Small workshops and laboratories want to hand machine tending, packing and light assembly to a robot that works beside people without a fence. They need a six-axis collaborative robot arm that stands on a bench, ready to run, with a parallel gripper and room for a second tool. Operators change tools by hand. The arm must hold itself up if power fails, and a technician must be able to replace a faulty joint on site with hand tools.

This is a middle-priced product: cost matters, but not ahead of accuracy and safety. We make automation equipment and expect to build 3,000 arms a year. We cannot cut precision gears or wind motors, and arms are put together by hand at benches.

| Need | Target or limit |
|---|---|
| Reach | 850 mm, upright axis to tool axis, tool pointing down |
| Payload | 5 kg with tools, centre of mass up to 110 mm from the tool face |
| Gripper | 2 kg workpiece, 30 mm opening travel |
| Joints | 180°/s, ±360° each |
| Repeatability | ±0.05 mm |
| Drop at the tool face when power fails at rest | 30 mm |
| Force sensing at the tool | 50 N, 10 N m |
| Mass, with cable, without tools and table mounting | 25 kg |
| Space on the table | 250 x 250 mm |
| Environment | IP54, 0 to 50 °C |
| Supply | existing control box, 48 V, 10 A at most; 200 W in typical work |
| Table | M6 holes on a 25 mm grid |
| Foot, to suit existing stands | four M8 and two 8 mm pins on a 132 mm circle |
| Tool face | ISO 9409-1-50-4-M6 |
| Tool connector | M8, eight pins, 24 V, 1.5 A |

---

**What the stretched arm asks for**

The shoulder sees the worst case: arm level, wrist stretched out, 5 kg at the far end. I divide the reach into an upper arm of 425 mm and a forearm of 392.2 mm. The wrist adds 99.7 mm and, square to that, 99.6 mm to the tool face and 110 mm to the load, so the load's centre can lie another 232 mm out and its lever is 1,049 mm. With estimated link masses the holding torque is 9.81 × (8.1 × 0.21 + 2.9 × 0.63 + 3.0 × 0.83 + 5 × 1.05) = 111 N m. The elbow needs about 48 N m on the same reckoning. The base carries no gravity torque on a level table, only acceleration.

At wrist 1 the load's centre can lie 232 mm from the axis: 5 × 9.81 × 0.232 = 11.4 N m, and the wrist's own weight adds about 1. Wrist 2 has a lever of 210 mm, or 10.3 N m. Wrist 3 carries only what hangs off its axis, about 5 N m with the gripper and a 2 kg part.

I could hold each link in a fork, which is stiff but stops the joint from turning fully. I set the links side by side instead. The forearm runs 131.2 mm beside the upper arm, which leaves 51 mm between the tubes when they pass. The price is paid at the elbow: the forearm's line lies only 6.6 mm from the base axis, so a fully folded arm brings the wrist against the base joint. It could crush a hand there, so a safety-rated limit in the controller stops the elbow at ±140°. Wrist 1's axis then stays √(425² + 392.2² − 2 × 425 × 392.2 × cos 40°) = 281 mm from the shoulder's. The base joint takes up to 95 mm of this and wrist 2's lid 61 mm, which leaves 125 mm, more than the 100 mm gap of ISO 13854. Wrist 3 and the tools can still be turned in toward the base joint, which this limit doesn't prevent; how to keep a hand safe there is to be worked out.

**One joint, made in two sizes**

Planetary gears are cheaper, but 3 arcminutes of play at 917 mm is 0.8 mm, far outside ±0.05 mm. I buy strain wave gears with crossed roller bearings built in. Three sizes would fit the torques more closely, but two give 9,000 joints a year of each and one set of tools per size. The elbow is therefore heavier than it needs to be.

| | Base, shoulder, elbow | Wrists |
|---|---|---|
| Largest holding torque | 111 N m | 12.5 N m |
| Gear, average limit | 140 N m | 14 N m |
| Motor × 101 × 75% | 1.9 → 144 N m | 0.42 → 32 N m |
| Controller's peak | 150 N m | 28 N m |
| Output bearing, tilting | 258 N m | 74 N m |

The base bearing is tilted by the shoulder's torque, about 150 N m in driven moves and 235 N m if the shoulder's brake slips. Linings with a friction above 0.44 instead of 0.4 would pass the bearing's 258 N m, so the slip torque must be measured and the spring matched to it before release. Wrist 1's bearing sees 5 × 9.81 × 0.305 = 15 N m when the tool points along its axis.

Frameless motors sit round hollow 42CrMo4 shafts, with bores of 23 and 12 mm for the wiring. Each shaft's rear bearing is fixed both ways by shoulders and snap rings. The front one floats on a wave spring, so heat cannot squeeze the pair. An absolute ring on the motor and another on the output watch each other. One count of the 19-bit output ring is 2π × 927 / 524,288 = 0.011 mm at the tool.

For holding, a permanent-magnet brake would take a good part of the joint's length. I use a solenoid pin that drops between the eight arms of a spring-steel star. The star slips between friction washers, so a moving arm is not stopped dead. At the shoulder 170 N × 0.4 × 2 faces × 17.1 mm × 101 = 235 N m, twice the load and well under the gear's 369 N m emergency limit. The wrists slip at 33 N m. The star lets a motor turn up to 45° before it catches, or 0.45° at the joint; with four arms it would be twice as much, and the tool would drop too far.

The housings need a room for wires round the motor and out through a side port, which no straight core can form. High-pressure casting would break up a sand core, and milling from solid would waste most of the block. I choose A356, gravity die cast round a sand core, with walls of about 4 mm. Gear and stator seats are bored in one holding. The elbow piece is made the same way. The lids are moulded PC-ABS, since six a robot pay for their moulds.

**Seams that open from outside**

Axial screws between links would need access from inside or a flange wider than the barrel. At six seams I use a V-clamp in two 7075 halves. Two M5 screws at 4 N m pull about 4 kN each, so the lips meet with 2π × 4 / (2 × tan 23.5°) = 29 kN. The smaller seam starts to open at 29 kN × (34.7² + 22²) / (4 × 34.7) mm = 350 N m, against 166 N m when the elbow brake slips. In twist the wide lips hold 0.15 × 29 kN × 38 mm = 165 N m by friction. When the shoulder brake slips, a 4 mm dowel takes the rest.

A clamp of this section would stand out beyond the 77 mm wrist barrels, so those seams have eight radial M3 screws. One is 10° out of step, and the seam closes only one way.

Between the castings of upper arm and forearm I bond turned ends into drawn 6061 tube. One long casting would need a large core and a new die for every length. The upper tube is 86 mm across and 3 mm thick at its ends. There 111 N m gives 7 MPa, so stiffness governs, not strength. A pin in a slot clocks each end while the adhesive sets.

**Table, tool and touch**

The foot's 132 mm circle does not fall on a 25 mm grid. A 220 mm square plate, 20 mm thick, takes four M6 on a 200 mm square and carries the foot's threads and pins. The base itself is forged 6061, turned all over, with scallops over its four bolts.

At the tool, motor currents alone would hide small forces behind gear friction. I put a 7075 flexure in the flange: hub, ring and three spokes, 7 mm wide and 6 mm thick, with strain gauges. A 0.15 mm gap closes under overload, and pins limit twist. The changer is a bought dual unit with one face free. The gripper is bought too, with 38 mm of travel.

**Four wires through six joints**

Drives in the base would send eighteen motor leads up the arm, besides the encoders. I put a board under each lid, so only 48 V and a data pair pass through. Slip rings would wear and cost more; ±360° can be taken up by twisting. Fixed aluminium tubes keep the wires off the spinning shafts. In the large joints two aluminium slugs carry heat from the board to the brake plate.

**Building and repair**

The stator is bonded in first. Shaft and end plate follow, then the greased gear and the output flange. Brake, encoder ring and board go in from the lid side. The arm is joined and wired from the base outward, and a rubber ring is rolled over each seam once it is closed. The lids follow when the whole arm stands, and the tools come last. For repair, a technician takes off the lids, unplugs the wires, rolls back the rings and opens the seams on either side of the joint.

**Against the brief**

- Reach: met. Tool down, the arm gets to 927 mm.
- Payload: met for holding, 111 of 140 N m and 12.5 of 14. Long work at full stretch exceeds the gears' life ratings at 2,000 rpm, 87 and 10 N m, so gear life is to be worked out from the arm's duty and tested; if it falls short, the gears must be larger.
- Gripper: met. With 2 kg at the fingertips wrist 1 holds about 12.5 N m; travel is 38 mm. At a friction of 0.15 the fingers hold 2 × 140 × 0.15 = 42 N, twice the part's weight. Its 2 A peaks exceed the connector's steady 1.5 A and are to be tested.
- Speed: missed when the full load is lifted at full stretch, otherwise to be tested. 180°/s is 3,030 rpm at the motor, but lifting the stretched arm that fast takes 111 × 3.14 / 0.75 = 465 W, and the motor's losses and 12 W for the brake pins bring this over the 480 W available. The controller slows such moves: can the buyer accept that, or allow a stronger supply?
- Turning ±360°: met at the base and, where the tool clears the arm, at the wrists. Missed at the elbow, where the arm itself allows about ±160° and the gap for a hand ±140°, and at the shoulder, where the table stops an arm that points down. More would take new link offsets and a pedestal: is this enough for the buyer?
- Repeatability: to be tested.
- Drop: to be tested. It is 0.0078 × (958 + 533 + 141) = 13 mm from the stars. Gear friction aside, the washers then slip by load over spare grip, 0.0078 × (958 × 111 / 124 + 533 × 48 / 118 + 141 × 12.5 / 20.5) = 9 mm, which makes 22 mm; stars with four arms would make it 43 mm. The pins' release time adds to it and may take the other 8 mm; both it and the slip are to be tested. Eight arms also leave the pins half the time to drop in at speed, 2.5 ms from arm to arm at 3,030 rpm, which is to be tested too.
- Force sensing: to be tested. A full 5 kg already weighs 49 N, which would leave little of a 50 N range for contact. I set the gauges' amplifiers for 49 + 50 = 99 N and, as the spokes lie 21 mm behind the tool face, for 49 × 0.131 + 50 × 0.021 + 10 = 17.5 N m, at a coarser resolution. The three spokes, reckoned as short beams, hold about 22,000 N m per radian, so the flange tilts by 17.5 / 22,000 = 0.0008 rad. At its edge that is 0.0008 × 31.5 = 0.025 mm, and the 0.15 mm gap stays open.
- Mass: met, 20.6 kg.
- Table space: met, 220 x 220 mm.
- IP54, 0 to 50 °C and 200 W: to be tested.
- Control box: met, as it limits the arm to 10 A at 48 V.
- Table, foot and tool face: met. The plate's 200 mm is eight steps of 25 mm, the foot has four M8 bolts and two 8 mm pins on 132 mm, and the tool face four M6 on 50 mm.
- Connector: met, M8 with eight pins, 24 V and 1.5 A.
- Joint replacement on site: to be tested.
- Tool change by hand: met, a button frees the latch on each face.
- Work without a fence: not shown. Contact forces are to be measured against ISO/TS 15066 before release.
- Cost: not costed.

The wiring worries me most. At the ends of travel the loops at base, shoulder and all three wrists bend more tightly than is usual, and only a life test will settle that. The clamp lips also need ±0.03 mm, which is close work for a seam that opens by hand.

**An elbow that stops short**

The model that follows has neither new link offsets nor a pedestal, so elbow and shoulder miss ±360°. It gives each joint the travel of the joint alone; the elbow's ±140° is set in the controller. The buyer's answers on that and on slower lifts, the gap between the base joint and wrist 3 or the tools, and the tests of the brake pins, the shoulder brake's slip torque and the contact forces all hold up release.

design.py (build123d, millimetres) builds the pieces and their assembly, and ends with product, the parts list, where each made piece names the folder of its shop programs. Its other words: bodies: what moves as one, the first standing still; joins: how the copies of a body hold; joints: a tree, each at 0 in the pose drawn; stops: copies that meet at the end of a range; couples: gears, screws, belts and cables; springs: their two ends; order: each copy with the way it comes from, and how far; show: about six seconds of the product at work; stands: false if it is held, hung or bolted down; mounted: what a wall, door or bench holds; yearly: how many are made in a year; spec: the ratings, loads, sizes and flows of such a product; drives: what moves each axis; tools: tool points with their payload; harnesses: wires and cables with their ends, holds and runs, cut to length; tolerances: datums, sizes and fits that matter, by piece. Part 1 of 3:

FILE: design.py
"""Six-axis collaborative robot arm, 5 kg and 850 mm, on its adapter plate, with a dual tool changer and a gripper."""

import functools
import math
from collections import Counter
from types import SimpleNamespace as Sizes

from build123d import *


# ---- Axes
SHOULDER_HEIGHT, UPPER_ARM, FOREARM = 162.5, 425, 392.2
SHOULDER_OFFSET, ELBOW_OFFSET = 137.8, 131.2
WRIST_1, WRIST_2, WRIST_3 = 126.7, 99.7, 99.6
POSE = (32.5, 57.7, 82, 14, 150, 174)
FROM_ZERO = (POSE[0] + 90, -POSE[1], POSE[2], POSE[3] + 90, POSE[4], POSE[5] - 180)  # each joint's turn from the controller's zero
RATIO, SPEED, TRAVEL = 101, 180, 360  # a gear sold as 100 to 1 gives 101 when its flexspline is held

# ---- Fits and threads
PITCH = {2: 0.4, 3: 0.5, 4: 0.7, 5: 0.8, 6: 1, 8: 1.25}
CLEAR = {2: 2.2, 3: 3.4, 4: 4.5, 5: 5.5, 6: 6.6, 8: 8.5}
SLIP, BOND, TIGHT, CRUSH = 0.02, 0.03, 0.01, 0.045  # on the radius: a pilot's play, a bond line, a press fit in metal and in plastics
SNUG = 0.005  # on the radius: the play of the two registers that centre a motor shaft in its gear
LEAD, BREAK = 0.5, 0.3  # lead-in chamfer, broken edge
STOCK, GRIND = 1.5, 0.1  # left on castings and forgings for machining, and on journals for grinding

# ---- Clamped seams; z = 0 is where the two lips meet
WIDE_SEAM = Sizes(pilot=32, dowel=36.5, neck=41.2, lip=44.7, screw=51.5, clamp=56.8)
NARROW_SEAM = Sizes(pilot=22, dowel=26.5, neck=31.2, lip=34.7, screw=41.3, clamp=46.8)
LIP_T, LIP_ANGLE, LIP_ROOT = 2.7, 15, 0.5  # the clamp screws take 4 N m, which draws the lips together with 29 kN
FLANK_BAND = 0.03  # plus or minus, on each lip and on the groove's width; the gap between the clamp's halves then stays within 0.35 of its size
SOCKET_SKIN, SPIGOT_SKIN = 5.6, 7  # from the lips' faces to the skin on each side
CLAMP_W, CLAMP_GAP, CLAMP_SEAT, CLAMP_NUT, CLAMP_POCKET, CLAMP_PLAY = 10.6, 1.4, 5, 13, 8.8, 0.6
FOAM_T, FOAM_W, FOAM_L = 2, 10, 9.4
DOWEL_D, DOWEL_L, DOWEL_SLIP = 4, 10, 4.1
RING_T, RING_W, RING_GRIP, RING_LIP = 1.5, 12.6, 0.8, 0.3

# ---- Screwed seams of the wrist; z = 0 is where the spigot stops in the collar
COLLAR = Sizes(stop=31, pilot=33, outside=37, skin=0.5, end=7.7, screws=4.1, seat=35.2, cbore=6, sunk=36.8, thread=6.5, ring=7.5)
SUNK_ANGLES, PLAIN_ANGLES = (0, 170), (45, 90, 135, 225, 270, 315)  # one screw is out of step, so that a seam closes one way only

# ---- Joint modules: z along the axis toward the lid, x along the port
LARGE = Sizes(
    name="Large", r=58, wall=4, foot=-60.5, port_r=57.5, port=69.3, blend=5.5, rim=36, slope=22.5,
    top=73, crown=520, lean=4, corner=14, lid_floor=3, lid_screw=12,
    face=-68.5, gear_z=-58, ring_z=-47, brim_z=-27, plate_z=-24, seat_z=-20, web=13, bridge_w=116, bridge_z=-28,
    gear_size=25, gear_r=55, spline_r=42.5, pitch_r=32, teeth_h=14, roller=3.5, roller_z=-34.5, seal=4.5, cam_r=22.6, cam_z=-55, cam_h=9,
    screw=4, screws=12, gear_circle=51, gear_screw=35, output_circle=36.5, output_screw=12, output_seat=4.6, cbore=7.5,
    front=(30, 42, 7), rear=(35, 47, 7), front_z=-63, preload=(35.4, 41.6, 0.6, 1.6), hub_r=27,
    bore_ring=(48.2, 2.3, 1.5), shaft_ring=(33.9, 2.3, 1.5), tube_hub=3,
    bore=23, cam_d=32, collar_d=38, rotor_d=33, brake_d=30, encoder_d=28, tube=(18, 21),
    stator_r=42.5, gap_r=31.5, stack=18, stack_z=-12.5, winding=5.5, bare=2.2, cup_z=8, lead_angle=90,
    posts=(45, 135, 225, 315), post_r=49, rib=9, brake_post=15, o_ring=90,
    clip=(28.6, 1.5, 3.5, 5), spring=(30.3, 37.7, 0.7, 4.4, 2), washer_d=38, star=Sizes(tip=43, root=6.5, end=2, blend=5, t=2), pin_r=41.5, pin_angle=270,
    solenoid=Sizes(d=16, flats=13, nose=10, pitch=0.75, pin=5, core=8),
    deck_r=53, deck_hole=23, notch=9, pole_pairs=64, set_angle=180, head_angle=165, ring_tight=0.03,
    plugs={"port power": (34, 8), "port bus": (34, -5), "shaft power": (-35, 6), "shaft bus": (-34, -6), "motor": (0, 35), "brake": (19, -40),
           "wrist power": (-34, -17), "encoder": (-24, -6.5)},
    arch=28, bundle=5, rated=140, peak=150)
SMALL = Sizes(
    name="Small", r=38.5, wall=3.5, foot=-46, port_r=38.2, port=44.7, blend=6.5, rim=22, slope=25,
    top=55, crown=300, lean=0, corner=13, lid_floor=2, lid_screw=6,
    face=-55, gear_z=-47, ring_z=-40.5, brim_z=-26, plate_z=-23.5, seat_z=-20.5, web=9.5, bridge_w=30.8, bridge_z=-11,
    gear_size=14, gear_r=35, spline_r=25, pitch_r=17.8, teeth_h=9, roller=2.5, roller_z=-31.5, seal=3, cam_r=12.5, cam_z=-44.5, cam_h=6,
    screw=3, screws=8, gear_circle=32, gear_screw=25, output_circle=21.5, output_screw=10, output_seat=3.4, cbore=6,
    front=(15, 24, 5), rear=(17, 26, 5), front_z=-50.5, preload=(19.4, 23.6, 0.3, 1.1), hub_r=15.5,
    bore_ring=(26.8, 1.75, 1), shaft_ring=(16.4, 1.75, 1.2), tube_hub=1.5,
    bore=12, cam_d=17, collar_d=19.5, rotor_d=16, brake_d=15, encoder_d=14, tube=(9.5, 11),
    stator_r=25, gap_r=17.5, stack=14, stack_z=-15, winding=4, bare=1.6, cup_z=1.5, lead_angle=120,
    posts=(60, 180, 300), post_r=30.2, rib=7, brake_post=12, o_ring=54,
    clip=(14.3, 1, 2.2, 3.6), spring=(15.2, 22, 0.25, 3, 4), washer_d=22, star=Sizes(tip=26.4, root=5, end=2, blend=2, t=1.5), pin_r=25.3, pin_angle=240,
    solenoid=Sizes(d=11, flats=9, nose=6, pitch=0.5, pin=3, core=6),
    deck_r=34.1, deck_hole=13, notch=7, pole_pairs=32, set_angle=150, head_angle=202.5, ring_tight=0.025,
    plugs={"port power": (23.5, 10.5), "port bus": (23.5, -9.5), "shaft power": (-23, 6.5), "shaft bus": (-22.5, -4), "motor": (-1.5, 28), "brake": (3, -28.5),
           "encoder": (-13, -10.5)},
    arch=19, bundle=3, rated=14, peak=28)
LONG_NECK = WRIST_1 - WRIST_2  # wrist 2 reaches so much further
SPOT_D, SPOT_H = 8, 0.8  # spot faces under the standoffs
DECK_T, BOARD_POST, LID_POST, BOARD_T, POST_HOLE, STUD = 2, 8, 22, 1.6, 3.2, 6
CORD, GROOVE_W, GROOVE_H = 1.5, 2, 1.15  # the O-ring between end plate and housing
WASHER_T, WASHER_PLAY, STAR_ARMS, STAR_DROP, AIR_GAP = 1, 0.1, 8, 2.5, 0.6
# Newtons of the brake springs. With linings of friction 0.4 the joints slip at 166 N m (base, elbow), 235 (shoulder) and 33 (wrists);
# as the rotor takes its share, a stop from full speed puts under 200 N m through the shoulder's gear.
SHOULDER_SPRING = (30.3, 38, 0.8, *LARGE.spring[3:])  # bore, outside, strip, fitted height, turns
BRAKE_SPRINGS = {"Large": (LARGE.spring, 120), "Shoulder": (SHOULDER_SPRING, 170), "Small": (SMALL.spring, 44)}
ROOF, RING_PLAY, RING_LAND, TUBE_LIP = 1.5, 0.05, 1.8, 0.6  # the rear bearing is fixed both ways, by shoulders and snap rings
TRACK = Sizes(pole=1.28, apart=3.6, margin=2, gap=1.3, disc=2, high=6.2, setting=0.5, wall=4.5, screw=4, screw_z=2.4)  # the motor encoder's nonius ring, sized for an iC-MU
HEAD = Sizes(ring_t=2.5, ring_w=6, gap=0.4, w=7, foot=(4.2, 16.4, 1.2), screws=12, screw=5, way=3, bundle=2)  # the output encoder, on the gear's two rings
TUBE_GAP = 1.4  # from a cable tube's end to the board, room for the grommet
SLUG = Sizes(d=15, r=38, pilot=5, pad=1.5, pad_room=1.1)  # carries heat from a large bridge to the brake plate
WEAR_T, WEAR_L, CLIP_WALL, CLIP_REACH, BARB = 1, 2.5, 1.2, 4.9, 0.35
SOLENOID = Sizes(h=20, hexagon=3, tip=-3.5, stroke=3, floor=2, armature=8, roof=18)
GROMMET = {"Large": (12.5, 5, 14.5), "Small": (9.5, 3, 11)}  # hole, bore, lips; the plugs pass the hole
LID_WALL, LID_DRAFT, BEAD, BEAD_H, RECESS_R = 2, 1.5, 1.4, 3.5, 3.5
GASKET_T, GASKET_ROOM, LID_WASHER_T, LID_WASHER_ROOM = 2, 1.35, 0.5, 0.4

for j in (LARGE, SMALL):
    j.deck_z = j.cup_z + j.brake_post
    j.board_z = j.deck_z + DECK_T + BOARD_POST
    j.lid_seat = j.board_z + BOARD_T + LID_POST
    j.star_z = j.deck_z - STAR_DROP - j.star.t
    j.spring_z = j.star_z - 2 * WASHER_T - j.spring[3]
    j.clips_z = (j.spring_z - j.clip[1], j.star_z + j.star.t + 2 * WASHER_T)
    j.preload_z = j.front_z - j.preload[3]
    j.brim_r = j.spline_r + 3
    j.rear_z = j.seat_z - ROOF - j.rear[2]
    j.bore_ring_z, j.shaft_ring_z = j.rear_z - RING_PLAY - j.bore_ring[2], j.seat_z - ROOF + RING_PLAY
    j.tube_z, j.tube_top = j.face - j.tube_hub + TUBE_LIP, j.board_z - TUBE_GAP
    j.track_z = j.board_z - TRACK.gap
    j.hub_z = j.track_z - TRACK.high
    j.encoder_z = j.hub_z - TRACK.setting
    j.master_r = j.pole_pairs * TRACK.pole / math.pi
    j.track_r, j.reader_r = round(j.master_r + TRACK.margin), j.master_r - TRACK.apart / 2
    j.flats_z = j.star_z - 2 * WASHER_T - 1
    j.lead_z, j.lead_r = j.stack_z + j.stack + j.winding + 1.5, (j.gap_r + 1.3 + j.stator_r - j.bare) / 2
    j.notches, j.peg_r = (0, j.lead_angle, j.head_angle), j.deck_r - j.notch - 2.6
    j.wire_r, j.head_wire_r = (j.peg_r + CLIP_REACH + bundle / 2 for bundle in (j.bundle, HEAD.bundle))
    j.outlet_angle = j.lead_angle - math.degrees(math.acos(j.lead_r / j.wire_r))
    j.gear_thread = j.ring_z + j.gear_screw - j.seat_z + 1

# ---- Base and adapter plate
TABLE = Pos(0, 0, 6)
PLATE = Sizes(side=220, t=20, centre=(-6, 20), screws=200, spot=11, sunk=1, corner=2, spare=((106, (45, 135, 225, 315)), (85, (45, 135))))
BASE = Sizes(r=74.5, foot=20, waist=57.7, h=SHOULDER_HEIGHT + LARGE.face, circle=66, floor=23, seat=14.5, cbore=14,
             root=8.5, root_at=67, flank=50, pin=8, pin_depth=9, slot=10, gland_z=15, gland_flat=64, gland_spot=26)
BASE_ROOM = Sizes(r=48.5, top_r=44, roof=82, recess=59, depth=4, cover_t=1.5, screws=55, rebate=52.5, seal=1, foam=1.5, earth=38, washer=0.8)

# ---- Tubes and elbow
UPPER_TUBE = Sizes(seam=WIDE_SEAM, r=43, seat=40, bore=39.5, flare=57.3, cone=21, neck=25)
FORE_TUBE = Sizes(seam=NARROW_SEAM, r=37.5, seat=35, bore=34.5, flare=47.5, cone=18, neck=22)
LAP, WRIST_END_NECK = 20, 11  # bonded length of a tube's end fittings
KEY = Sizes(d=3, long=6, z=2.5, proud=1, slot=3.04, deep=1.5, slot_l=4.4, corner=0.8)  # a pin in a slot clocks each fitting in its tube
ELBOW_Z, ELBOW_X, ELBOW_WALL, END_WALL, END_BORE = ELBOW_OFFSET + LARGE.face, 77.6, 4, 5, 5.5
ELBOW_ROWS = [((-58, ELBOW_Z - SOCKET_SKIN), (58, ELBOW_Z - SOCKET_SKIN)), ((-56, 40), (58.5, 55.5)), ((-49, 18), (59.5, 54)),
              ((-35, -5), (61, 52.5)), ((-12, -26), (63, 51)), ((17, -40), (66, 49.5)), ((46, -46), (69, 48.5)),
              ((ELBOW_X - SOCKET_SKIN, -48), (ELBOW_X - SOCKET_SKIN, 48))]  # each round section, from the back to the throat
UPPER_TUBE.length = UPPER_ARM - 2 * (LARGE.port + UPPER_TUBE.neck)
FORE_TUBE.length = FOREARM - ELBOW_X - FORE_TUBE.neck - SMALL.port - WRIST_END_NECK

# ---- Sensing flange, in the frame of wrist 3
TOOL_FACE = Sizes(r=31.5, circle=25, recess=31.5, depth=6.2, pin=6, proud=6.5)  # ISO 9409-1-50-4-M6
INSERT = Sizes(d=9, pitch=1, long=7, sunk=0.2, thread=8, hole=10)
SENSOR = Sizes(r=38, bevel=3, flat=34.5, flat_w=13, socket_z=-64.5, socket=8)
FLEXURE = Sizes(z=-82, t=6, ledge=5, ring=23.5, hub=12.5, pilot=5, spoke=7, root=2.5, circle=27.3, hub_circle=9, dowel=3,
                gap=0.15, mouth=0.5, stop_hole=4.2, pin_sunk=0.5, seal_z=-90.5, seal_r=30.4, seal_w=2.6)  # the gap shuts before the spokes yield in tilt or thrust
TOOL_BOARD = Sizes(r=30.5, z=FLEXURE.z + FLEXURE.t + BOARD_POST, cut=22, posts=26.5, gauge_r=18, saddle=(-16, -18), saddle_turn=70, saddle_z=3.6)

# ---- Holes for the pins that only their fit holds
PLATE.pin_hole, KEY.hole, FLEXURE.dowel_hole = (d - 2 * TIGHT for d in (BASE.pin, KEY.d, FLEXURE.dowel))

# ---- Tool changer and gripper; z points away from the tool face
CHANGER = Sizes(r=35.5, foot=16, fork=35, lean=60, back=30, face=43, pocket=32.5, depth=5, spigot=18, screw_z=9, rod=1.25, rod_y=27, rod_z=3.1, button=9)
GRIPPER = Sizes(coupling=14, cap=25, body=60, w=92, d=77, nose_w=82, nose_d=62, nose_plate=9, nose_edge=3, stroke=19, finger=78, pinion=5)

# ---- Frames of the six housings and of their outputs
ALONG_PORT = Location(Plane((0, 0, 0), (0, 0, 1), (1, 0, 0)))
FLIP = Rot(180, 0, 0)


def port_frame(housing, x):
    """On a housing's port axis, with z pointing out of the port and x toward the lid."""
    return housing * Pos(x, 0, 0) * ALONG_PORT


FOOT = TABLE * Pos(0, 0, PLATE.t)
OUT_1 = FOOT * Pos(0, 0, SHOULDER_HEIGHT)
JOINT_1 = OUT_1 * Rot(0, 0, POSE[0] + 90)
OUT_2 = port_frame(JOINT_1, SHOULDER_OFFSET)
JOINT_2 = OUT_2 * Rot(0, 0, 90 - POSE[1])
JOINT_3 = JOINT_2 * Pos(UPPER_ARM, 0, 0) * Rot(0, 0, 180)
OUT_3 = JOINT_3 * Rot(0, 0, POSE[2])
ELBOW = OUT_3 * Pos(0, 0, -ELBOW_OFFSET) * Rot(0, 0, 180)
JOINT_4 = ELBOW * Pos(FOREARM, 0, 0) * Rot(0, 180, 0)
OUT_4 = JOINT_4 * Rot(0, 0, POSE[3])
JOINT_5 = OUT_4 * Pos(0, 0, -WRIST_1) * ALONG_PORT
OUT_5 = JOINT_5 * Rot(0, 0, POSE[4])
JOINT_6 = OUT_5 * Pos(0, 0, -WRIST_2) * ALONG_PORT
OUT_6 = JOINT_6 * Rot(0, 0, POSE[5])
TOOL = OUT_6 * Pos(0, 0, -WRIST_3) * FLIP
HEADS = [Pos(0, 0, CHANGER.fork) * Rot(0, 0, turn) * Rot(-CHANGER.lean, 0, 0) * Pos(0, 0, CHANGER.face) for turn in (0, 180)]
HAND = TOOL * HEADS[1]
LARGE.frames, LARGE.outputs = (JOINT_1, JOINT_2, JOINT_3), (OUT_1, OUT_2, OUT_3)
SMALL.frames, SMALL.outputs = (JOINT_4, JOINT_5, JOINT_6), (OUT_4, OUT_5, OUT_6)

# Seams: z points from the socket toward the spigot
TUBE_SEAMS = [port_frame(joint, LARGE.port) for joint in (JOINT_2, JOINT_3)]
WIDE_SEAMS = [out * Pos(0, 0, LARGE.face) for out in LARGE.outputs] + TUBE_SEAMS
FORE_SEAM = port_frame(ELBOW, ELBOW_X)
WRIST_SEAMS = [port_frame(JOINT_4, SMALL.port)] + [out * Pos(0, 0, SMALL.face) for out in SMALL.outputs]
SOCKET = port_frame(OUT_6 * Pos(0, 0, SENSOR.socket_z), SENSOR.flat)
GLAND = port_frame(FOOT * Pos(0, 0, BASE.gland_z) * Rot(0, 0, 180), BASE.gland_flat)
EARTH = FOOT * Pos(0, BASE_ROOM.earth, BASE_ROOM.roof) * FLIP
SADDLE = Pos(*TOOL_BOARD.saddle, TOOL_BOARD.z) * Rot(0, 0, TOOL_BOARD.saddle_turn)
for j in (LARGE, SMALL):
    j.solenoids = [frame * Rot(0, 0, j.pin_angle) * Pos(j.pin_r, 0, j.deck_z + DECK_T) for frame in j.frames]
    j.set_screw = port_frame(Rot(0, 0, j.set_angle) * Pos(0, 0, j.hub_z + TRACK.screw_z), j.encoder_d / 2 - SLIP + TRACK.screw)
    j.head = Rot(0, 0, j.head_angle) * Pos(j.gear_circle - 0.5, 0, j.ring_z) * FLIP
    j.head_screws = [j.head * Pos(0, side * HEAD.screws / 2, 0) for side in (1, -1)]
for t in (UPPER_TUBE, FORE_TUBE):
    t.key = port_frame(Pos(0, 0, t.neck + KEY.z), t.seat)
WRIST_END_KEY = port_frame(Rot(0, 0, 180) * Pos(0, 0, WRIST_END_NECK + KEY.z), FORE_TUBE.seat)
UP = (Align.CENTER, Align.CENTER, Align.MIN)
DOWN = (Align.CENTER, Align.CENTER, Align.MAX)


# ================================================================ Features
def tan(degrees):
    return math.tan(math.radians(degrees))


def spaced(count, first=0):
    return [first + 360 * k / count for k in range(count)]


def around(radius, angles, z=0):
    return [Rot(0, 0, angle) * Pos(radius, 0, z) for angle in angles]


def radial(radius, angles, z):
    """Places whose z points away from the axis."""
    return [place * ALONG_PORT for place in around(radius, angles, z)]


def section(points, plane=Plane.XZ):
    """Half section through (radius, height) corners; a third number chamfers a corner or, if negative, rounds it."""
    with BuildSketch(plane) as sketch:
        Polygon(*[point[:2] for point in points], align=None)
        for r, z, size in (point for point in points if len(point) == 3):
            corner = sketch.vertices().sort_by_distance((r, z, 0))[0]
            chamfer(corner, size) if size > 0 else fillet(corner, -size)
    return sketch.sketch


def turned(points):
    with BuildPart() as piece:
        revolve(section(points), Axis.Z)
    return piece.part


def band(inner, outer, low, high):
    return [(inner, low), (outer, low), (outer, high), (inner, high)]


def drilled(d, depth):
    """A blind hole that ends in the drill's point, down from z = 0."""
    return turned([(0, 0), (d / 2, 0), (d / 2, -depth), (0, -depth - 0.3 * d)])


def tap_drill_depth(m, thread):
    return thread + 2 * PITCH[m]


def tapped(m, thread):
    core, depth = (m - PITCH[m]) / 2, tap_drill_depth(m, thread)
    return turned([(0, 0), (m / 2, 0), (m / 2, -thread), (core, -thread), (core, -depth), (0, -depth - 0.6 * core)])


def dowel_hole(d=DOWEL_D):
    return drilled(d, DOWEL_L / 2 + 1)


def lip_height(seam, r):
    return LIP_T + (seam.lip - r) * tan(LIP_ANGLE)


def lip(seam, face, way):
    """Corners of a clamp lip from its face back to its neck; way is the side on which the piece lies."""
    return [(seam.lip, face, BREAK), (seam.lip, face + way * LIP_T), (seam.neck, face + way * lip_height(seam, seam.neck), -LIP_ROOT)]


def spigot(seam, face):
    return [(seam.pilot - SLIP, face - 3, LEAD), (seam.pilot - SLIP, face), *lip(seam, face, 1)]


def socket_profile(seam, face):
    """A casting's lip, from its skin outward."""
    return [(seam.pilot, face - SOCKET_SKIN), (seam.neck, face - SOCKET_SKIN), *lip(seam, face, -1)[::-1], (seam.pilot, face, LEAD)]


def collar(face):
    """Corners of a wrist collar, from the skin over its end to the stop inside."""
    return [(COLLAR.outside, face + COLLAR.skin), (COLLAR.outside, face + COLLAR.end), (COLLAR.pilot, face + COLLAR.end, LEAD),
            (COLLAR.pilot, face), (COLLAR.stop, face)]


def collar_holes(seam):
    """Two countersunk and six counterbored holes round a wrist collar."""
    clear, sunk, seat = CLEAR[3] / 2, COLLAR.sunk, COLLAR.seat
    with BuildPart() as holes:
        with Locations([seam * place for place in radial(0, SUNK_ANGLES, COLLAR.screws)]):
            add(turned([(0, sunk + 1), (3.8, sunk + 1), (clear, sunk - 1.1), (clear, COLLAR.stop), (0, COLLAR.stop)]))
        with Locations([seam * place for place in radial(0, PLAIN_ANGLES, COLLAR.screws)]):
            add(turned([(0, sunk + 1), (COLLAR.cbore / 2, sunk + 1), (COLLAR.cbore / 2, seat), (clear, seat), (clear, COLLAR.stop), (0, COLLAR.stop)]))
    return holes.part


# ================================================================ Housings, lids and elbow
def rim_plane(j, offset=0):
    return Plane(Pos(0, 0, j.rim) * Rot(0, -j.slope, 0)).offset(offset)


def skin_end(j, neck=0):
    return j.port + neck + (-SOCKET_SKIN if j is LARGE else COLLAR.skin)


def tee(j, reach=130):
    """Barrel and port with their blend, longer than the housing at all three ends."""
    with BuildPart() as body:
        Cylinder(j.r, 2 * reach, rotation=(0, 0, 180))
        with Locations(ALONG_PORT):
            Cylinder(j.port_r, reach, align=UP)
        fillet([edge for edge in body.edges() if edge.geom_type not in (GeomType.CIRCLE, GeomType.LINE)], j.blend)
    return body.part


def housing_room(j, neck=0):
    """The cored room round the motor cup and in the port, which the wires pass"""
    floor, cup_top, end = j.seat_z + j.web, j.cup_z + SPOT_H, skin_end(j, neck) - END_WALL
    mouth = (WIDE_SEAM.pilot if j is LARGE else COLLAR.stop) - STOCK
    with BuildPart() as room:
        with Locations(ALONG_PORT):
            Cylinder(j.port_r - j.wall - 0.5, end, align=UP)
        if not neck:
            with Locations((j.r, 0, j.bridge_z)):
                Box(j.r, j.bridge_w, j.r, align=DOWN, mode=Mode.SUBTRACT)  # the bridge, where a short port's end wall meets the barrel
        with Locations(ALONG_PORT):
            Cylinder(mouth, end + 20, align=UP)
        with Locations((0, 0, floor)):
            Cylinder(j.r - 0.5, j.r, align=DOWN, rotation=(0, 0, 180), mode=Mode.SUBTRACT)
            Cylinder(j.r - j.wall, 2 * j.r, align=UP, rotation=(0, 0, 180))
        with BuildSketch(Plane.XY.offset(floor)) as cup:
            Circle(j.stator_r + j.wall)
            with Locations(around(j.r, j.posts)):
                Rectangle(j.r, j.rib)
            fillet(cup.vertices().filter_by(lambda v: 1 < abs(v.Y) and math.hypot(v.X, v.Y) < j.r), 2)
        extrude(amount=cup_top - floor, mode=Mode.SUBTRACT)
    return room.part


def housing_bore(j):
    """Gear seat and stator seat, bored in one holding."""
    seat, shoulder, top = j.stator_r + BOND, j.stator_r - j.bare + 0.6, j.stack_z + j.stack
    return [(j.gear_r, j.foot), (j.gear_r, j.seat_z), (seat, j.seat_z, LEAD), (seat, top), (shoulder, top), (shoulder, j.cup_z + 2)]


def head_way(j, z):
    """Where the output encoder's leads pass gear, end plate and housing, between two gear screws."""
    return around(j.gear_circle, [j.head_angle], z)


def housing(j, neck=0):
    end, face = skin_end(j, neck), j.port + neck
    with BuildPart() as piece:
        add(tee(j))
        split(bisect_by=rim_plane(j), keep=Keep.BOTTOM)
        split(bisect_by=Plane.XY.offset(j.foot))
        split(bisect_by=Plane.YZ.offset(end), keep=Keep.BOTTOM)
        add(housing_room(j, neck), mode=Mode.SUBTRACT)
        if j is LARGE:
            revolve(section(band(0, WIDE_SEAM.pilot, end - END_BORE, end), Plane.ZX), Axis.X, mode=Mode.SUBTRACT)
            revolve(section(socket_profile(WIDE_SEAM, face), Plane.ZX), Axis.X)
        else:
            revolve(section([(0, end - END_BORE), (COLLAR.stop, end - END_BORE), *collar(face)[:2:-1], (COLLAR.pilot, end), (0, end)], Plane.ZX), Axis.X, mode=Mode.SUBTRACT)
            revolve(section([*collar(face)[:3], (COLLAR.pilot, end)], Plane.ZX), Axis.X)
            add(collar_holes(port_frame(Location(), face)), mode=Mode.SUBTRACT)
        bore = housing_bore(j)
        revolve(section([(0, j.foot), (j.gear_r + LEAD, j.foot), (j.gear_r, j.foot + LEAD), *bore[1:], (0, bore[-1][1])]), Axis.Z, mode=Mode.SUBTRACT)
        with Locations([place * FLIP for place in around(j.gear_circle, spaced(j.screws), j.seat_z)]):
            add(tapped(j.screw, j.gear_thread), mode=Mode.SUBTRACT)
        with Locations(head_way(j, j.seat_z)):
            Cylinder(HEAD.way / 2, j.web + 1, align=UP, mode=Mode.SUBTRACT)
        with Locations(around(j.post_r, j.posts, j.cup_z)):
            Cylinder(SPOT_D / 2, 2 * SPOT_H, align=UP, mode=Mode.SUBTRACT)
            add(tapped(3, STUD + 1), mode=Mode.SUBTRACT)
    return piece.part


def dome(j, inset=0):
    """A lid's drafted side and crowned top, so far inside its skin."""
    low, foot, high, reach = j.rim - (j.r + 6) * tan(j.slope), j.r - inset, j.top + 5, 1.2 * j.r
    crown = Plane(Pos(0, 0, j.top - inset) * Rot(0, -j.lean, 0))
    with BuildPart() as body:
        with Locations((0, 0, low)):
            Cone(foot, foot - high * tan(LID_DRAFT), high, align=UP)
        with BuildSketch(crown * Rot(90, 0, 0)):
            with BuildLine():
                arch = Bezier((0, 0), (reach / 2, 0), (reach, -reach ** 2 / (2 * j.crown)))
                Polyline(arch @ 1, (reach, j.r), (0, j.r), (0, 0))
            make_face()
        revolve(axis=Axis(crown.origin, crown.z_dir), mode=Mode.SUBTRACT)
        fillet(body.faces().sort_by(Axis.Z)[-1].edges().sort_by(SortBy.LENGTH)[-1], j.corner - inset)
    return body.part


def lid_skin(j):
    with BuildPart() as body:
        add(dome(j, -BEAD))
        split(bisect_by=rim_plane(j, GASKET_ROOM + BEAD_H), keep=Keep.BOTTOM)
        fillet(body.faces().filter_by(GeomType.PLANE).sort_by(Axis.Z)[-1].edges(), 0.8)
        add(dome(j))
        with Locations(around(j.post_r, j.posts, j.lid_seat + j.lid_floor)):
            Cone(RECESS_R, RECESS_R + 16 * tan(3), 16, align=UP, mode=Mode.SUBTRACT)
            Cylinder(CLEAR[3] / 2, j.lid_floor, align=DOWN, mode=Mode.SUBTRACT)
    return body.part


def lid_room(j):
    with BuildPart() as room:
        add(dome(j, LID_WALL))
        with Locations(around(j.post_r, j.posts, j.lid_seat)):
            Cone(RECESS_R + 1.5, RECESS_R + 1.5 + 18 * tan(3), 18, align=UP, mode=Mode.SUBTRACT)
            Cone(RECESS_R + 8 * tan(3), RECESS_R, 8, align=DOWN)  # room for the standoff
    return room.part


def lid(j):
    with BuildPart() as piece:
        add(lid_skin(j))
        split(bisect_by=rim_plane(j, GASKET_ROOM))
        add(lid_room(j), mode=Mode.SUBTRACT)
    return piece.part


def gasket(j):
    stretch = 1 / math.cos(math.radians(j.slope))
    with BuildPart() as piece:
        with BuildSketch():
            Ellipse((j.r + 0.5) * stretch, j.r + 0.5)
            Ellipse((j.r - 3) * stretch, j.r - 3, mode=Mode.SUBTRACT)
        extrude(amount=GASKET_T)
    return piece.part


def elbow_body(wall=0):
    """The elbow's skin or, with a wall, the room inside it."""
    outlines = []
    for back, throat in ELBOW_ROWS:
        back, throat = Vector(back[0], 0, back[1]), Vector(throat[0], 0, throat[1])
        middle, r = (back + throat) / 2, (throat - back).length / 2 - wall
        u, v = (throat - back).normalized() * r, Vector(0, r, 0)
        arc = [u * math.cos(k * math.pi / 12) + v * math.sin(k * math.pi / 12) for k in range(13)]
        outlines.append(Wire([Edge.make_spline([middle + point * side for point in arc], [v * side, v * -side]) for side in (1, -1)]))
    return Solid.make_loft(outlines)


def elbow_room(stock=0):
    inset = SOCKET_SKIN + END_WALL
    with BuildPart() as room:
        add(elbow_body(ELBOW_WALL))
        split(bisect_by=Plane.XY.offset(ELBOW_Z - inset), keep=Keep.BOTTOM)
        split(bisect_by=Plane.YZ.offset(ELBOW_X - inset), keep=Keep.BOTTOM)
        revolve(section(band(0, WIDE_SEAM.pilot - stock, ELBOW_Z - inset - 1, ELBOW_Z + 5)), Axis.Z)
        revolve(section(band(0, NARROW_SEAM.pilot - stock, ELBOW_X - inset - 1, ELBOW_X + 5), Plane.ZX), Axis.X)
    return room.part


ELBOW_DOWELS = [Pos(-WIDE_SEAM.dowel, 0, ELBOW_Z), Pos(ELBOW_X, 0, NARROW_SEAM.dowel) * ALONG_PORT]


def make_elbow():
    with BuildPart() as piece:
        add(elbow_body())
        add(elbow_room(), mode=Mode.SUBTRACT)
        revolve(section(socket_profile(WIDE_SEAM, ELBOW_Z)), Axis.Z)
        revolve(section(socket_profile(NARROW_SEAM, ELBOW_X), Plane.ZX), Axis.X)
        with Locations(ELBOW_DOWELS):
            add(dowel_hole(), mode=Mode.SUBTRACT)
    return piece.part


PORT_DOWEL = Pos(LARGE.port, 0, WIDE_SEAM.dowel) * ALONG_PORT


def make_large_housing():
    with BuildPart() as piece:
        add(housing(LARGE))
        with Locations(PORT_DOWEL):
            add(dowel_hole(), mode=Mode.SUBTRACT)
    return piece.part


def make_small_housing():
    return housing(SMALL)


def make_long_neck_housing():
    return housing(SMALL, LONG_NECK)


# ================================================================ Base and plate
PLATE_THREADS = around(BASE.circle, spaced(4, 45), PLATE.t) + [Pos(*PLATE.centre) * place for ring in PLATE.spare for place in around(*ring, PLATE.t)]
PLATE_PINS = around(BASE.circle, (90, 270), PLATE.t)


def make_adapter_plate():
    with BuildPart() as piece:
        with BuildSketch():
            with Locations(PLATE.centre):
                RectangleRounded(PLATE.side, PLATE.side, PLATE.corner)
        extrude(amount=PLATE.t)
        chamfer(piece.edges().group_by(Axis.Z)[-1], LEAD)
        with Locations((*PLATE.centre, PLATE.t)), GridLocations(PLATE.screws, PLATE.screws, 2, 2):  # M6 on the table's 25 mm grid
            CounterBoreHole(CLEAR[6] / 2, PLATE.spot / 2, PLATE.sunk)
        with Locations(PLATE_THREADS):  # M8, for this base and for larger ones
            Hole(4)
        with Locations(PLATE_PINS):
            Hole(PLATE.pin_hole / 2)
    return piece.part


def base_profile():
    room, skin = BASE_ROOM, BASE.h - SOCKET_SKIN
    return [(room.recess, 0, LEAD), (BASE.r, 0, LEAD), (BASE.r, BASE.foot, -20), (BASE.waist, skin), *socket_profile(WIDE_SEAM, BASE.h)[1:],
            (WIDE_SEAM.pilot, room.roof, 1), (room.top_r, room.roof, -1), (room.r, room.depth + room.seal),
            (room.rebate, room.depth + room.seal), (room.rebate, room.depth), (room.recess, room.depth)]


def base_pocket():
    """The scallop over one foot bolt."""
    tip = BASE.root_at - BASE.root / math.sin(math.radians(BASE.flank))
    return section([(tip, 0, -BASE.root), (tip + 30, -30 * tan(BASE.flank)), (tip + 30, 30 * tan(BASE.flank))], Plane.XY)


def make_base():
    with BuildPart() as piece:
        revolve(section(base_profile()), Axis.Z)
        with BuildSketch(Plane.XY.offset(BASE.floor)):
            with PolarLocations(0, 4, 45):
                add(base_pocket())
        extrude(amount=BASE.h, mode=Mode.SUBTRACT)
        floors = piece.edges().filter_by(GeomType.CIRCLE).filter_by_position(Axis.Z, BASE.floor - 0.1, BASE.floor + 0.1)
        chamfer(floors.group_by(SortBy.RADIUS)[-1], BREAK)  # the scallops' front edges, which a hand meets
        with Locations(around(BASE.circle, spaced(4, 45), BASE.floor)):  # four M8 on a circle of 132
            CounterBoreHole(CLEAR[8] / 2, BASE.cbore / 2, BASE.floor - BASE.seat)
        with BuildSketch():  # a hole and a slot for the locating pins
            with Locations((0, BASE.circle)):
                Circle((BASE.pin + SLIP) / 2)  # FG8, for a pin of m6
            with Locations((0, -BASE.circle)):
                SlotOverall(BASE.slot, BASE.pin + 2 * SLIP, rotation=90)
        extrude(amount=BASE.pin_depth, mode=Mode.SUBTRACT)
        with Locations(FOOT.inverse() * GLAND):
            Cylinder(BASE.gland_spot / 2, 15, align=UP, mode=Mode.SUBTRACT)
            Cylinder(8, 10, align=DOWN, mode=Mode.SUBTRACT)  # M16 x 1.5
            Cylinder(7.25, 30, align=DOWN, mode=Mode.SUBTRACT)
        with Locations([place * FLIP for place in around(BASE_ROOM.screws, spaced(3), BASE_ROOM.depth)]):
            add(tapped(3, 6), mode=Mode.SUBTRACT)
        with Locations((0, BASE_ROOM.earth, BASE.h)):
            Hole(2)  # M4, for the earth lead
        with Locations((WIDE_SEAM.dowel, 0, BASE.h)):
            add(dowel_hole(), mode=Mode.SUBTRACT)
    return piece.part


def make_base_cover():
    with BuildPart() as piece:
        with BuildSketch():
            Circle(BASE_ROOM.recess - 0.6)
            with PolarLocations(BASE_ROOM.screws, 3):
                Circle(CLEAR[3] / 2, mode=Mode.SUBTRACT)
        extrude(amount=BASE_ROOM.cover_t)
    return piece.part


def make_base_cover_gasket():
    return turned(band(BASE_ROOM.r - 0.5, BASE_ROOM.rebate - 0.3, 0, BASE_ROOM.foam))


# ================================================================ Tubes and seams
def tube_profile(t):
    deep = LAP + 1
    return [(t.seat, 0, LEAD), (t.r, 0), (t.r, t.length), (t.seat, t.length, LEAD), (t.seat, t.length - deep), (t.bore, t.length - deep - 1),
            (t.bore, deep + 1), (t.seat, deep)]


def key_slot(t):
    with BuildSketch() as sketch:
        with Locations((t.seat + KEY.deep, 0)):
            RectangleRounded(2 * KEY.slot, KEY.slot, KEY.corner, align=(Align.MAX, Align.CENTER))
    return sketch.sketch


def arm_tube(t):
    with BuildPart() as piece:
        revolve(section(tube_profile(t)), Axis.Z)
        with BuildSketch(Plane.XY, Plane.XY.offset(t.length - KEY.slot_l)):
            add(key_slot(t))
        extrude(amount=KEY.slot_l, mode=Mode.SUBTRACT)
    return piece.part


def lap(t, neck):
    """Corners of the sleeve that is bonded into a tube."""
    return [(t.r, neck), (t.seat - 2 * BOND, neck), (t.seat - 2 * BOND, neck + LAP, LEAD), (t.seat - 3, neck + LAP, 1)]


def flare_profile(t):
    bore = t.seam.pilot - 3
    return [(bore, -3, 1), *spigot(t.seam, 0), (t.seam.neck, SPIGOT_SKIN), (t.flare, SPIGOT_SKIN), (t.flare, SPIGOT_SKIN + 2.5, -2),
            (t.r, t.cone, -6), *lap(t, t.neck), (t.seat - 3, 17), (bore, 9)]


def flare(t):
    with BuildPart() as piece:
        revolve(section(flare_profile(t)), Axis.Z)
        with Locations(Pos(t.seam.dowel, 0, 0) * FLIP):
            add(dowel_hole(DOWEL_SLIP), mode=Mode.SUBTRACT)
        with Locations(t.key):
            Cylinder(KEY.hole / 2, KEY.long, align=DOWN, mode=Mode.SUBTRACT)
    return piece.part


def wrist_end_profile():
    pilot, skin, bore = COLLAR.pilot - SLIP, COLLAR.skin + COLLAR.ring, COLLAR.pilot - COLLAR.thread
    return [(bore, 0, 1), (pilot, 0, LEAD), (pilot, skin), (FORE_TUBE.r, skin), *lap(FORE_TUBE, WRIST_END_NECK), (FORE_TUBE.seat - 3, 15), (bore, 9)]


def make_forearm_wrist_end():
    with BuildPart() as piece:
        revolve(section(wrist_end_profile()), Axis.Z)
        with Locations(radial(COLLAR.pilot, SUNK_ANGLES + PLAIN_ANGLES, COLLAR.screws)):
            Cylinder(1.5, COLLAR.thread + 1, align=DOWN, mode=Mode.SUBTRACT)
        with Locations(WRIST_END_KEY):
            Cylinder(KEY.hole / 2, KEY.long + 1, align=DOWN, mode=Mode.SUBTRACT)
    return piece.part


def clamp_profile(seam):
    bore, root, half = seam.neck + CLAMP_PLAY, seam.lip + CLAMP_PLAY, CLAMP_W / 2
    flank = [(bore, lip_height(seam, bore)), (root, lip_height(seam, root))]
    return [(bore, -half, BREAK), (seam.clamp, -half, BREAK), (seam.clamp, half, BREAK), (bore, half, BREAK), *flank, *[(r, -z) for r, z in flank[::-1]]]


def clamp_screw(seam):
    return Pos(seam.screw, CLAMP_SEAT, 0) * Rot(-90, 0, 0)


def clamp_half(seam):
    """Drilled at one end and tapped M5 at the other, so that two alike make a clamp"""
    with BuildPart() as piece:
        revolve(section(clamp_profile(seam)), Axis.Z, 180)
        split(bisect_by=Plane.ZX.offset(CLAMP_GAP / 2))
        for side, floor in ((1, CLAMP_SEAT), (-1, CLAMP_NUT)):
            with BuildSketch(Plane.ZX.offset(floor)):
                SlotCenterPoint((0, side * seam.clamp), (0, side * seam.screw), CLAMP_POCKET)
            extrude(amount=seam.clamp, mode=Mode.SUBTRACT)
        with Locations(clamp_screw(seam)):
            Cylinder(CLEAR[5] / 2, CLAMP_SEAT, align=DOWN, mode=Mode.SUBTRACT)
        with Locations(Rot(0, 0, 180) * clamp_screw(seam)):
            Cylinder(2.5, seam.clamp, align=DOWN, mode=Mode.SUBTRACT)
    return piece.part


def make_clamp_seal():
    with BuildPart() as piece:
        with BuildSketch():
            RectangleRounded(FOAM_L, FOAM_W, 1)
            Circle(CLEAR[5] / 2, mode=Mode.SUBTRACT)
        extrude(amount=FOAM_T)
    return piece.part


def flat_ring_profile(r, width):
    """Stretched over the seam; the ridge on each edge presses on the shoulder beside it."""
    inner, outer = r - RING_GRIP, r + RING_T
    return [(inner, 0), ((inner + outer) / 2, -RING_LIP), (outer, 0), (outer, width), ((inner + outer) / 2, width + RING_LIP), (inner, width)]


def wear_ring_profile(j):
    seat, bore, low = j.gear_r + CRUSH, j.gear_r - 1.5, j.foot - WEAR_T
    return [(bore, low), (j.r, low), (j.r, j.foot), (seat, j.foot), (seat, j.foot + WEAR_L - 0.5, BREAK), (bore, j.foot + WEAR_L - 0.5)]


# ================================================================ Made pieces inside a joint
def journals(j):
    """Radius, start and end of the ground seats of front bearing (k5), wave generator and rear bearing (k5)."""
    front_top = j.front_z + j.front[2]
    return [((j.front[0] + TIGHT) / 2, j.front_z, front_top), (j.cam_d / 2 + 2 * TIGHT, front_top, j.cam_z + j.cam_h), ((j.rear[0] + TIGHT) / 2, j.rear_z, j.stack_z - 2)]


def groove(r, floor, low, width):
    return [(r, low), (floor, low), (floor, low + width), (r, low + width)]


def shaft_profile(j, stock=0):
    (front, front_top), (cam, cam_top), (rear, rotor_z) = ((r + stock, end) for r, _, end in journals(j))
    rotor, brake, encoder = (d / 2 - SLIP for d in (j.rotor_d, j.brake_d, j.encoder_d))
    collar_r, top = j.collar_d / 2, j.tube_top - 1
    snap = groove(rear, j.shaft_ring[0] / 2, j.shaft_ring_z - 0.1, j.shaft_ring[2] + 0.1)
    grooves = [corner for z in (j.clips_z[0], j.clips_z[1] - 0.1)
               for corner in groove(brake, j.clip[0] / 2, z, j.clip[1] + 0.1)]  # DIN 471, with a shorter land, as it bears only the brake's spring
    return [(j.bore / 2, j.front_z, BREAK), (front, j.front_z, LEAD), (front, front_top), (cam, front_top, BREAK), (cam, cam_top), (collar_r, cam_top),
            (collar_r, j.rear_z), (rear, j.rear_z), *snap, (rear, rotor_z, 0.2), (rotor, rotor_z), (rotor, rotor_z + j.stack + 4, BREAK),
            (brake, rotor_z + j.stack + 4), *grooves, (brake, j.encoder_z, 0.1), (encoder, j.encoder_z), (encoder, top, BREAK), (j.bore / 2, top, BREAK)]


def motor_shaft(j):
    with BuildPart() as piece:
        revolve(section(shaft_profile(j)), Axis.Z)
        with Locations(around(j.encoder_d / 2, (90, 270), j.flats_z)):  # two flats drive the brake's spacers
            Box(2, j.brake_d, j.encoder_z - j.flats_z, align=(Align.MIN, Align.CENTER, Align.MIN), mode=Mode.SUBTRACT)
    return piece.part


def brake_spacer(j):
    with BuildPart() as piece:
        with BuildSketch() as hole:
            Circle(j.brake_d / 2 + WASHER_PLAY)
            Rectangle(j.washer_d, j.encoder_d + 2 * WASHER_PLAY, mode=Mode.INTERSECT)
        Cylinder(j.washer_d / 2, WASHER_T, align=UP)
        extrude(hole.sketch, WASHER_T, mode=Mode.SUBTRACT)
    return piece.part


def end_plate_profile(j):
    seat, rim, low, roof = j.rear[1] / 2, j.gear_r - SLIP, j.bore_ring_z - RING_LAND, j.seat_z - ROOF
    pilot, dish = j.brim_r - SNUG, j.plate_z - 1
    return [(seat, low, LEAD), (j.hub_r, low, LEAD), (j.hub_r, dish), (pilot, dish, BREAK), (pilot, j.plate_z), (rim, j.plate_z, BREAK), (rim, j.seat_z, LEAD),
            (seat - 1.2, j.seat_z, BREAK), (seat - 1.2, roof), (seat, roof), *groove(seat, j.bore_ring[0] / 2, j.bore_ring_z, j.bore_ring[2] + 0.1)[::-1]]


def end_plate(j):
    with BuildPart() as piece:
        revolve(section(end_plate_profile(j)), Axis.Z)
        middle = (j.o_ring + CORD) / 2
        revolve(section(band(middle - GROOVE_W / 2, middle + GROOVE_W / 2, j.seat_z - GROOVE_H, j.seat_z)), Axis.Z, mode=Mode.SUBTRACT)
        with Locations(around(j.gear_circle, spaced(j.screws), j.seat_z)):
            Hole(CLEAR[j.screw] / 2)
        with Locations(head_way(j, j.seat_z)):
            Hole(HEAD.way / 2)
    return piece.part


def output_flange_profile(j):
    tube, seat, pilot, top = j.tube[1] / 2 - 2 * TIGHT, j.front[1] / 2, j.pitch_r + 0.2 - SNUG, j.gear_z + 1.5
    mouth, end = j.tube[0] / 2 + 0.1, j.face - j.tube_hub
    if j is LARGE:
        outside = [*spigot(WIDE_SEAM, j.face), (WIDE_SEAM.neck, j.gear_z, BREAK)]
    else:
        outside = [(tube + 2, end, LEAD), (tube + 2, j.face), (COLLAR.pilot - SLIP, j.face, LEAD), (COLLAR.pilot - SLIP, j.gear_z, BREAK)]
    return [(mouth, end, -0.5), *outside, (pilot, j.gear_z), (pilot, top, BREAK), (seat, top, LEAD), (seat, j.preload_z),
            (tube, j.preload_z, BREAK), (tube, j.tube_z), (mouth, j.tube_z)]


def output_screws(j):
    return spaced(j.screws, 180 / j.screws)


def output_flange(j):
    with BuildPart() as piece:
        revolve(section(output_flange_profile(j)), Axis.Z)
        with Locations([place * FLIP for place in around(j.output_circle, output_screws(j), j.face)]):
            CounterBoreHole(CLEAR[j.screw] / 2, j.cbore / 2, j.output_seat)
        if j is LARGE:
            with Locations(Pos(WIDE_SEAM.dowel, 0, j.face) * FLIP):
                add(dowel_hole(DOWEL_SLIP), mode=Mode.SUBTRACT)
        else:
            with Locations(radial(COLLAR.pilot, SUNK_ANGLES + PLAIN_ANGLES, j.face + COLLAR.screws)):
                add(tapped(3, COLLAR.thread), mode=Mode.SUBTRACT)
    return piece.part


def cable_tube_profile(j):
    bore, outside = j.tube[0] / 2, j.tube[1] / 2
    return [(bore, j.tube_z, 0.1), (outside, j.tube_z, 0.2), (outside, j.tube_top, 0.2), (bore, j.tube_top, -0.5)]


def star_ring(j):
    """The arms are light and taper, so that they spring when they meet the pin."""
    s, hub = j.star, j.washer_d / 2
    flank = [(0, (s.root + hub * (s.root - s.end) / (s.tip - hub)) / 2), (s.tip, s.end / 2)]
    with BuildPart() as piece:
        with BuildSketch() as sketch:
            Circle(hub)
            with PolarLocations(0, STAR_ARMS, j.pin_angle + 180 / STAR_ARMS):
                Polygon(*[(x, -y) for x, y in flank], *flank[::-1], align=None)
            fillet(sketch.vertices().filter_by(lambda v: abs(v.Y) > 0.1 and math.hypot(v.X, v.Y) < hub + 0.1), s.blend)
            fillet(sketch.vertices().filter_by(lambda v: math.hypot(v.X, v.Y) > s.tip), 0.4 * s.end)
            Circle(j.brake_d / 2 + WASHER_PLAY, mode=Mode.SUBTRACT)
        extrude(amount=s.t)
    return piece.part


def deck(j, *notches):
    """Outline of brake plate and board, notched for the wires from port, motor and output encoder."""
    with BuildSketch() as sketch:
        Circle(j.deck_r)
        with Locations(around(j.deck_r + 1, j.notches)):
            Circle(j.notch, mode=Mode.SUBTRACT)
        for notch in notches:
            add(notch, mode=Mode.SUBTRACT)
        fillet(sketch.vertices().filter_by(lambda v: math.hypot(v.X, v.Y) > j.deck_r - 0.1), 1.5)
        with Locations(around(j.post_r, j.posts)):
            Circle(POST_HOLE / 2, mode=Mode.SUBTRACT)
    return sketch.sketch


SLUGS = around(SLUG.r, LARGE.posts[:2])


def brake_plate(j):
    with BuildPart() as piece:
        extrude(deck(j), DECK_T)
        Hole(j.deck_hole)
        with Locations(around(j.pin_r, [j.pin_angle])):
            Hole(j.solenoid.nose / 2)
        with Locations(around(j.peg_r, j.notches)):
            Hole(POST_HOLE / 2)  # for the wire clips
        if j is LARGE:
            with Locations(SLUGS):
                Hole(SLUG.pilot / 2)
    return piece.part


def heat_slug_profile():
    pilot, top = SLUG.pilot / 2 - 0.1, BOARD_POST - SLUG.pad_room
    return [(0, 0.2 - DECK_T), (pilot, 0.2 - DECK_T, BREAK), (pilot, 0), (SLUG.d / 2, 0, BREAK), (SLUG.d / 2, top), (0, top)]


def make_heat_slug():
    return turned(heat_slug_profile())


def drive_board(j):
    with BuildSketch() as bay:  # the solenoid stands through the board
        with Locations(around(j.pin_r + 10, [j.pin_angle])):
            SlotCenterToCenter(20, j.solenoid.d + 1)
    with BuildPart() as piece:
        extrude(deck(j, bay.sketch), BOARD_T)
        Hole(GROMMET[j.name][0] / 2)
    return piece.part


# ================================================================ Sensing flange
HUB_DOWELS, RING_DOWELS = around(FLEXURE.hub_circle, (60, 180), FLEXURE.z), around(FLEXURE.circle, [105], FLEXURE.z)


def sensor_housing_profile():
    front, mouth, under = TOOL_FACE.proud - WRIST_3, TOOL_FACE.r + FLEXURE.mouth, FLEXURE.z - FLEXURE.ledge
    return [(mouth, front, LEAD), (SENSOR.r, front, SENSOR.bevel), (SENSOR.r, SMALL.face + COLLAR.skin), *collar(SMALL.face),
            (COLLAR.stop, FLEXURE.z), (FLEXURE.ring, FLEXURE.z), (FLEXURE.ring, under), (mouth, under)]


def make_sensor_housing():
    with BuildPart() as piece:
        revolve(section(sensor_housing_profile()), Axis.Z)
        add(collar_holes(Pos(0, 0, SMALL.face)), mode=Mode.SUBTRACT)
        with Locations(OUT_6.inverse() * SOCKET):
            Box(SENSOR.flat_w, 2 * SENSOR.r, 5, align=UP, mode=Mode.SUBTRACT)
            Cylinder(SENSOR.socket / 2, 6, align=DOWN, mode=Mode.SUBTRACT)  # M8 x 0.5
        with Locations(around(FLEXURE.circle, spaced(6, 30), FLEXURE.z)):
            Cylinder(1.5, FLEXURE.ledge, align=DOWN, mode=Mode.SUBTRACT)
        with Locations(around(FLEXURE.circle, spaced(3, 60), FLEXURE.z)):  # the overload pins stand free in these
            Cylinder(FLEXURE.stop_hole / 2, FLEXURE.ledge, align=DOWN, mode=Mode.SUBTRACT)
        with Locations(RING_DOWELS):
            Cylinder(FLEXURE.dowel_hole / 2, FLEXURE.ledge, align=DOWN, mode=Mode.SUBTRACT)
    return piece.part


def flexure_profile():
    low, high, rim = FLEXURE.z, FLEXURE.z + FLEXURE.t, COLLAR.stop - SLIP
    return [(FLEXURE.pilot, low, LEAD), (rim, low, LEAD), (rim, high, BREAK), (FLEXURE.pilot, high, BREAK)]

def flexure_windows():
    with BuildSketch() as sketch:
        Circle(FLEXURE.ring)
        Circle(FLEXURE.hub, mode=Mode.SUBTRACT)
        with PolarLocations(FLEXURE.ring, 3):
            Rectangle(2 * FLEXURE.ring, FLEXURE.spoke, mode=Mode.SUBTRACT)
        fillet(sketch.vertices(), FLEXURE.root)
    return sketch.sketch


def make_sensor_flexure():
    """Hub, three spokes and ring"""
    with BuildPart() as piece:
        revolve(section(flexure_profile()), Axis.Z)
        extrude(flexure_windows(), FLEXURE.z, mode=Mode.SUBTRACT)
        with Locations(around(FLEXURE.circle, spaced(6, 30), FLEXURE.z) + around(FLEXURE.hub_circle, spaced(6, 30), FLEXURE.z)):
            Hole(CLEAR[3] / 2)
        with Locations(around(TOOL_BOARD.posts, spaced(3, 60), FLEXURE.z)):
            Hole(1.5)
        with Locations(HUB_DOWELS + RING_DOWELS):
            Hole((FLEXURE.dowel + SLIP) / 2)
    return piece.part


TOOL_BACK = FLEXURE.z - FLEXURE.ledge - FLEXURE.gap


def tool_flange_profile():
    face, r, pilot = -WRIST_3, TOOL_FACE.r, FLEXURE.pilot - SLIP
    low, high = FLEXURE.seal_z - FLEXURE.seal_w / 2, FLEXURE.seal_z + FLEXURE.seal_w / 2
    return [(0, face + TOOL_FACE.depth), (TOOL_FACE.recess / 2, face + TOOL_FACE.depth), (TOOL_FACE.recess / 2, face, LEAD), (r, face, LEAD),
            (r, low), (FLEXURE.seal_r, low), (FLEXURE.seal_r, high), (r, high), (r, TOOL_BACK, LEAD), (FLEXURE.hub, TOOL_BACK),
            (FLEXURE.hub, FLEXURE.z, BREAK), (pilot, FLEXURE.z), (pilot, FLEXURE.z + 3, LEAD), (0, FLEXURE.z + 3)]


def make_tool_flange():
    with BuildPart() as piece:
        revolve(section(tool_flange_profile()), Axis.Z)
        with Locations([place * FLIP for place in around(TOOL_FACE.circle, spaced(4, 45), -WRIST_3)]):
            Cylinder(INSERT.d / 2, INSERT.thread, align=DOWN, mode=Mode.SUBTRACT)
            Cylinder((INSERT.d - INSERT.pitch) / 2, INSERT.hole, align=DOWN, mode=Mode.SUBTRACT)
        with Locations(Pos(TOOL_FACE.circle, 0, -WRIST_3) * FLIP):
            add(drilled(TOOL_FACE.pin, TOOL_FACE.depth + 0.5), mode=Mode.SUBTRACT)
        with Locations(around(FLEXURE.hub_circle, spaced(6, 30), FLEXURE.z)):
            add(tapped(3, 7), mode=Mode.SUBTRACT)
        with Locations(around(FLEXURE.circle, spaced(3, 60), TOOL_BACK)):
            add(dowel_hole(), mode=Mode.SUBTRACT)
        with Locations(HUB_DOWELS):
            add(dowel_hole(FLEXURE.dowel_hole), mode=Mode.SUBTRACT)
    return piece.part


def make_tool_board():
    with BuildPart() as piece:
        with BuildSketch():
            Circle(TOOL_BOARD.r)
            split(bisect_by=Plane.YZ.offset(TOOL_BOARD.cut), keep=Keep.BOTTOM)  # room behind the socket
            with Locations(*around(TOOL_BOARD.posts, spaced(3, 60)), TOOL_BOARD.saddle):
                Circle(POST_HOLE / 2, mode=Mode.SUBTRACT)
        extrude(amount=BOARD_T)
    return piece.part


# ================================================================ Made pieces in two sizes
def make_large_lid():
    return lid(LARGE)


def make_small_lid():
    return lid(SMALL)


def make_large_lid_gasket():
    return gasket(LARGE)


def make_small_lid_gasket():
    return gasket(SMALL)


def make_large_wear_ring():
    return turned(wear_ring_profile(LARGE))


def make_small_wear_ring():
    return turned(wear_ring_profile(SMALL))


def make_large_motor_shaft():
    return motor_shaft(LARGE)


def make_small_motor_shaft():
    return motor_shaft(SMALL)


def make_large_end_plate():
    return end_plate(LARGE)


def make_small_end_plate():
    return end_plate(SMALL)


def make_large_output_flange():
    return output_flange(LARGE)


def make_small_output_flange():
    return output_flange(SMALL)


def make_large_cable_tube():
    return turned(cable_tube_profile(LARGE))


def make_small_cable_tube():
    return turned(cable_tube_profile(SMALL))


def make_large_brake_star():
    return star_ring(LARGE)


def make_small_brake_star():
    return star_ring(SMALL)


def make_large_brake_spacer():
    return brake_spacer(LARGE)


def make_small_brake_spacer():
    return brake_spacer(SMALL)


def make_large_brake_plate():
    return brake_plate(LARGE)


def make_small_brake_plate():
    return brake_plate(SMALL)


def make_large_drive_board():
    return drive_board(LARGE)


def make_small_drive_board():
    return drive_board(SMALL)


def make_upper_arm_tube():
    return arm_tube(UPPER_TUBE)


def make_forearm_tube():
    return arm_tube(FORE_TUBE)


def make_upper_arm_flare():
    return flare(UPPER_TUBE)


def make_forearm_flare():
    return flare(FORE_TUBE)


def make_large_clamp_half():
    return clamp_half(WIDE_SEAM)


def make_forearm_clamp_half():
    return clamp_half(NARROW_SEAM)


def make_large_flat_ring():
    return turned(flat_ring_profile(WIDE_SEAM.clamp, RING_W))


def make_forearm_flat_ring():
    return turned(flat_ring_profile(NARROW_SEAM.clamp, RING_W))


def make_small_flat_ring():
    return turned(flat_ring_profile(COLLAR.outside, COLLAR.ring))


# ================================================================ Bought: gear, motor, brake and encoders
def race(j, r, way):
    """The V-shaped track of the crossed rollers in a ring's face at radius r."""
    pitch = j.spline_r + 0.25
    half = j.roller - abs(r - pitch)
    return [(r, j.roller_z - half), (pitch + way * j.roller, j.roller_z), (r, j.roller_z + half)]


def gear_outer_ring(j):
    bore, seal = j.spline_r + 0.5, j.spline_r + j.seal
    with BuildPart() as piece:
        revolve(section([(j.gear_r - SLIP, j.brim_z), (j.gear_r - SLIP, j.ring_z, BREAK), (seal, j.ring_z), (seal, j.ring_z + j.seal + 0.5),
                         (bore, j.ring_z + j.seal + 0.5), *race(j, bore, 1), (bore, j.brim_z)]), Axis.Z)
        with Locations(around(j.gear_circle, spaced(j.screws), j.brim_z)):
            Hole(CLEAR[j.screw] / 2)
        with Locations(head_way(j, j.brim_z)):
            Hole(HEAD.way / 2)
        with Locations(j.head_screws):
            Cylinder(1, HEAD.screw, align=DOWN, mode=Mode.SUBTRACT)
    return piece.part


def output_thread(j):
    return j.face + j.output_seat + j.output_screw - j.gear_z + 1.5


def gear_output_ring(j):
    """Circular spline and inner race; the teeth are left undrawn"""
    bore, top = j.pitch_r + 0.2, j.brim_z - 1
    with BuildPart() as piece:
        revolve(section([(bore, j.gear_z, LEAD), (j.spline_r, j.gear_z, BREAK), *race(j, j.spline_r, -1), (j.spline_r, top), (bore + 1, top),
                         (bore + 1, j.gear_z + j.teeth_h), (bore, j.gear_z + j.teeth_h)]), Axis.Z)
        with Locations(around(j.output_circle, output_screws(j), j.gear_z)):
            Cylinder(j.screw / 2, output_thread(j), align=UP, mode=Mode.SUBTRACT)
    return piece.part


def gear_rollers(j):
    """The row of crossed rollers as one ring"""
    pitch, half = j.spline_r + 0.25, j.roller - 0.02
    return turned([(pitch - half, j.roller_z), (pitch, j.roller_z - half), (pitch + half, j.roller_z), (pitch, j.roller_z + half)])


def gear_seal(j):
    """A radial lip seal, drawn free."""
    inner, outer, low = j.spline_r - 0.35, j.spline_r + j.seal + 0.15, j.ring_z + 0.5
    return turned([(inner + 0.5, low), (outer, low), (outer, low + j.seal), (outer - 0.8, low + j.seal), (outer - 0.8, low + 0.8),
                   (inner + 1.2, low + 0.8), (inner + 0.9, low + j.seal - 0.6), (inner, low + j.seal - 1)])
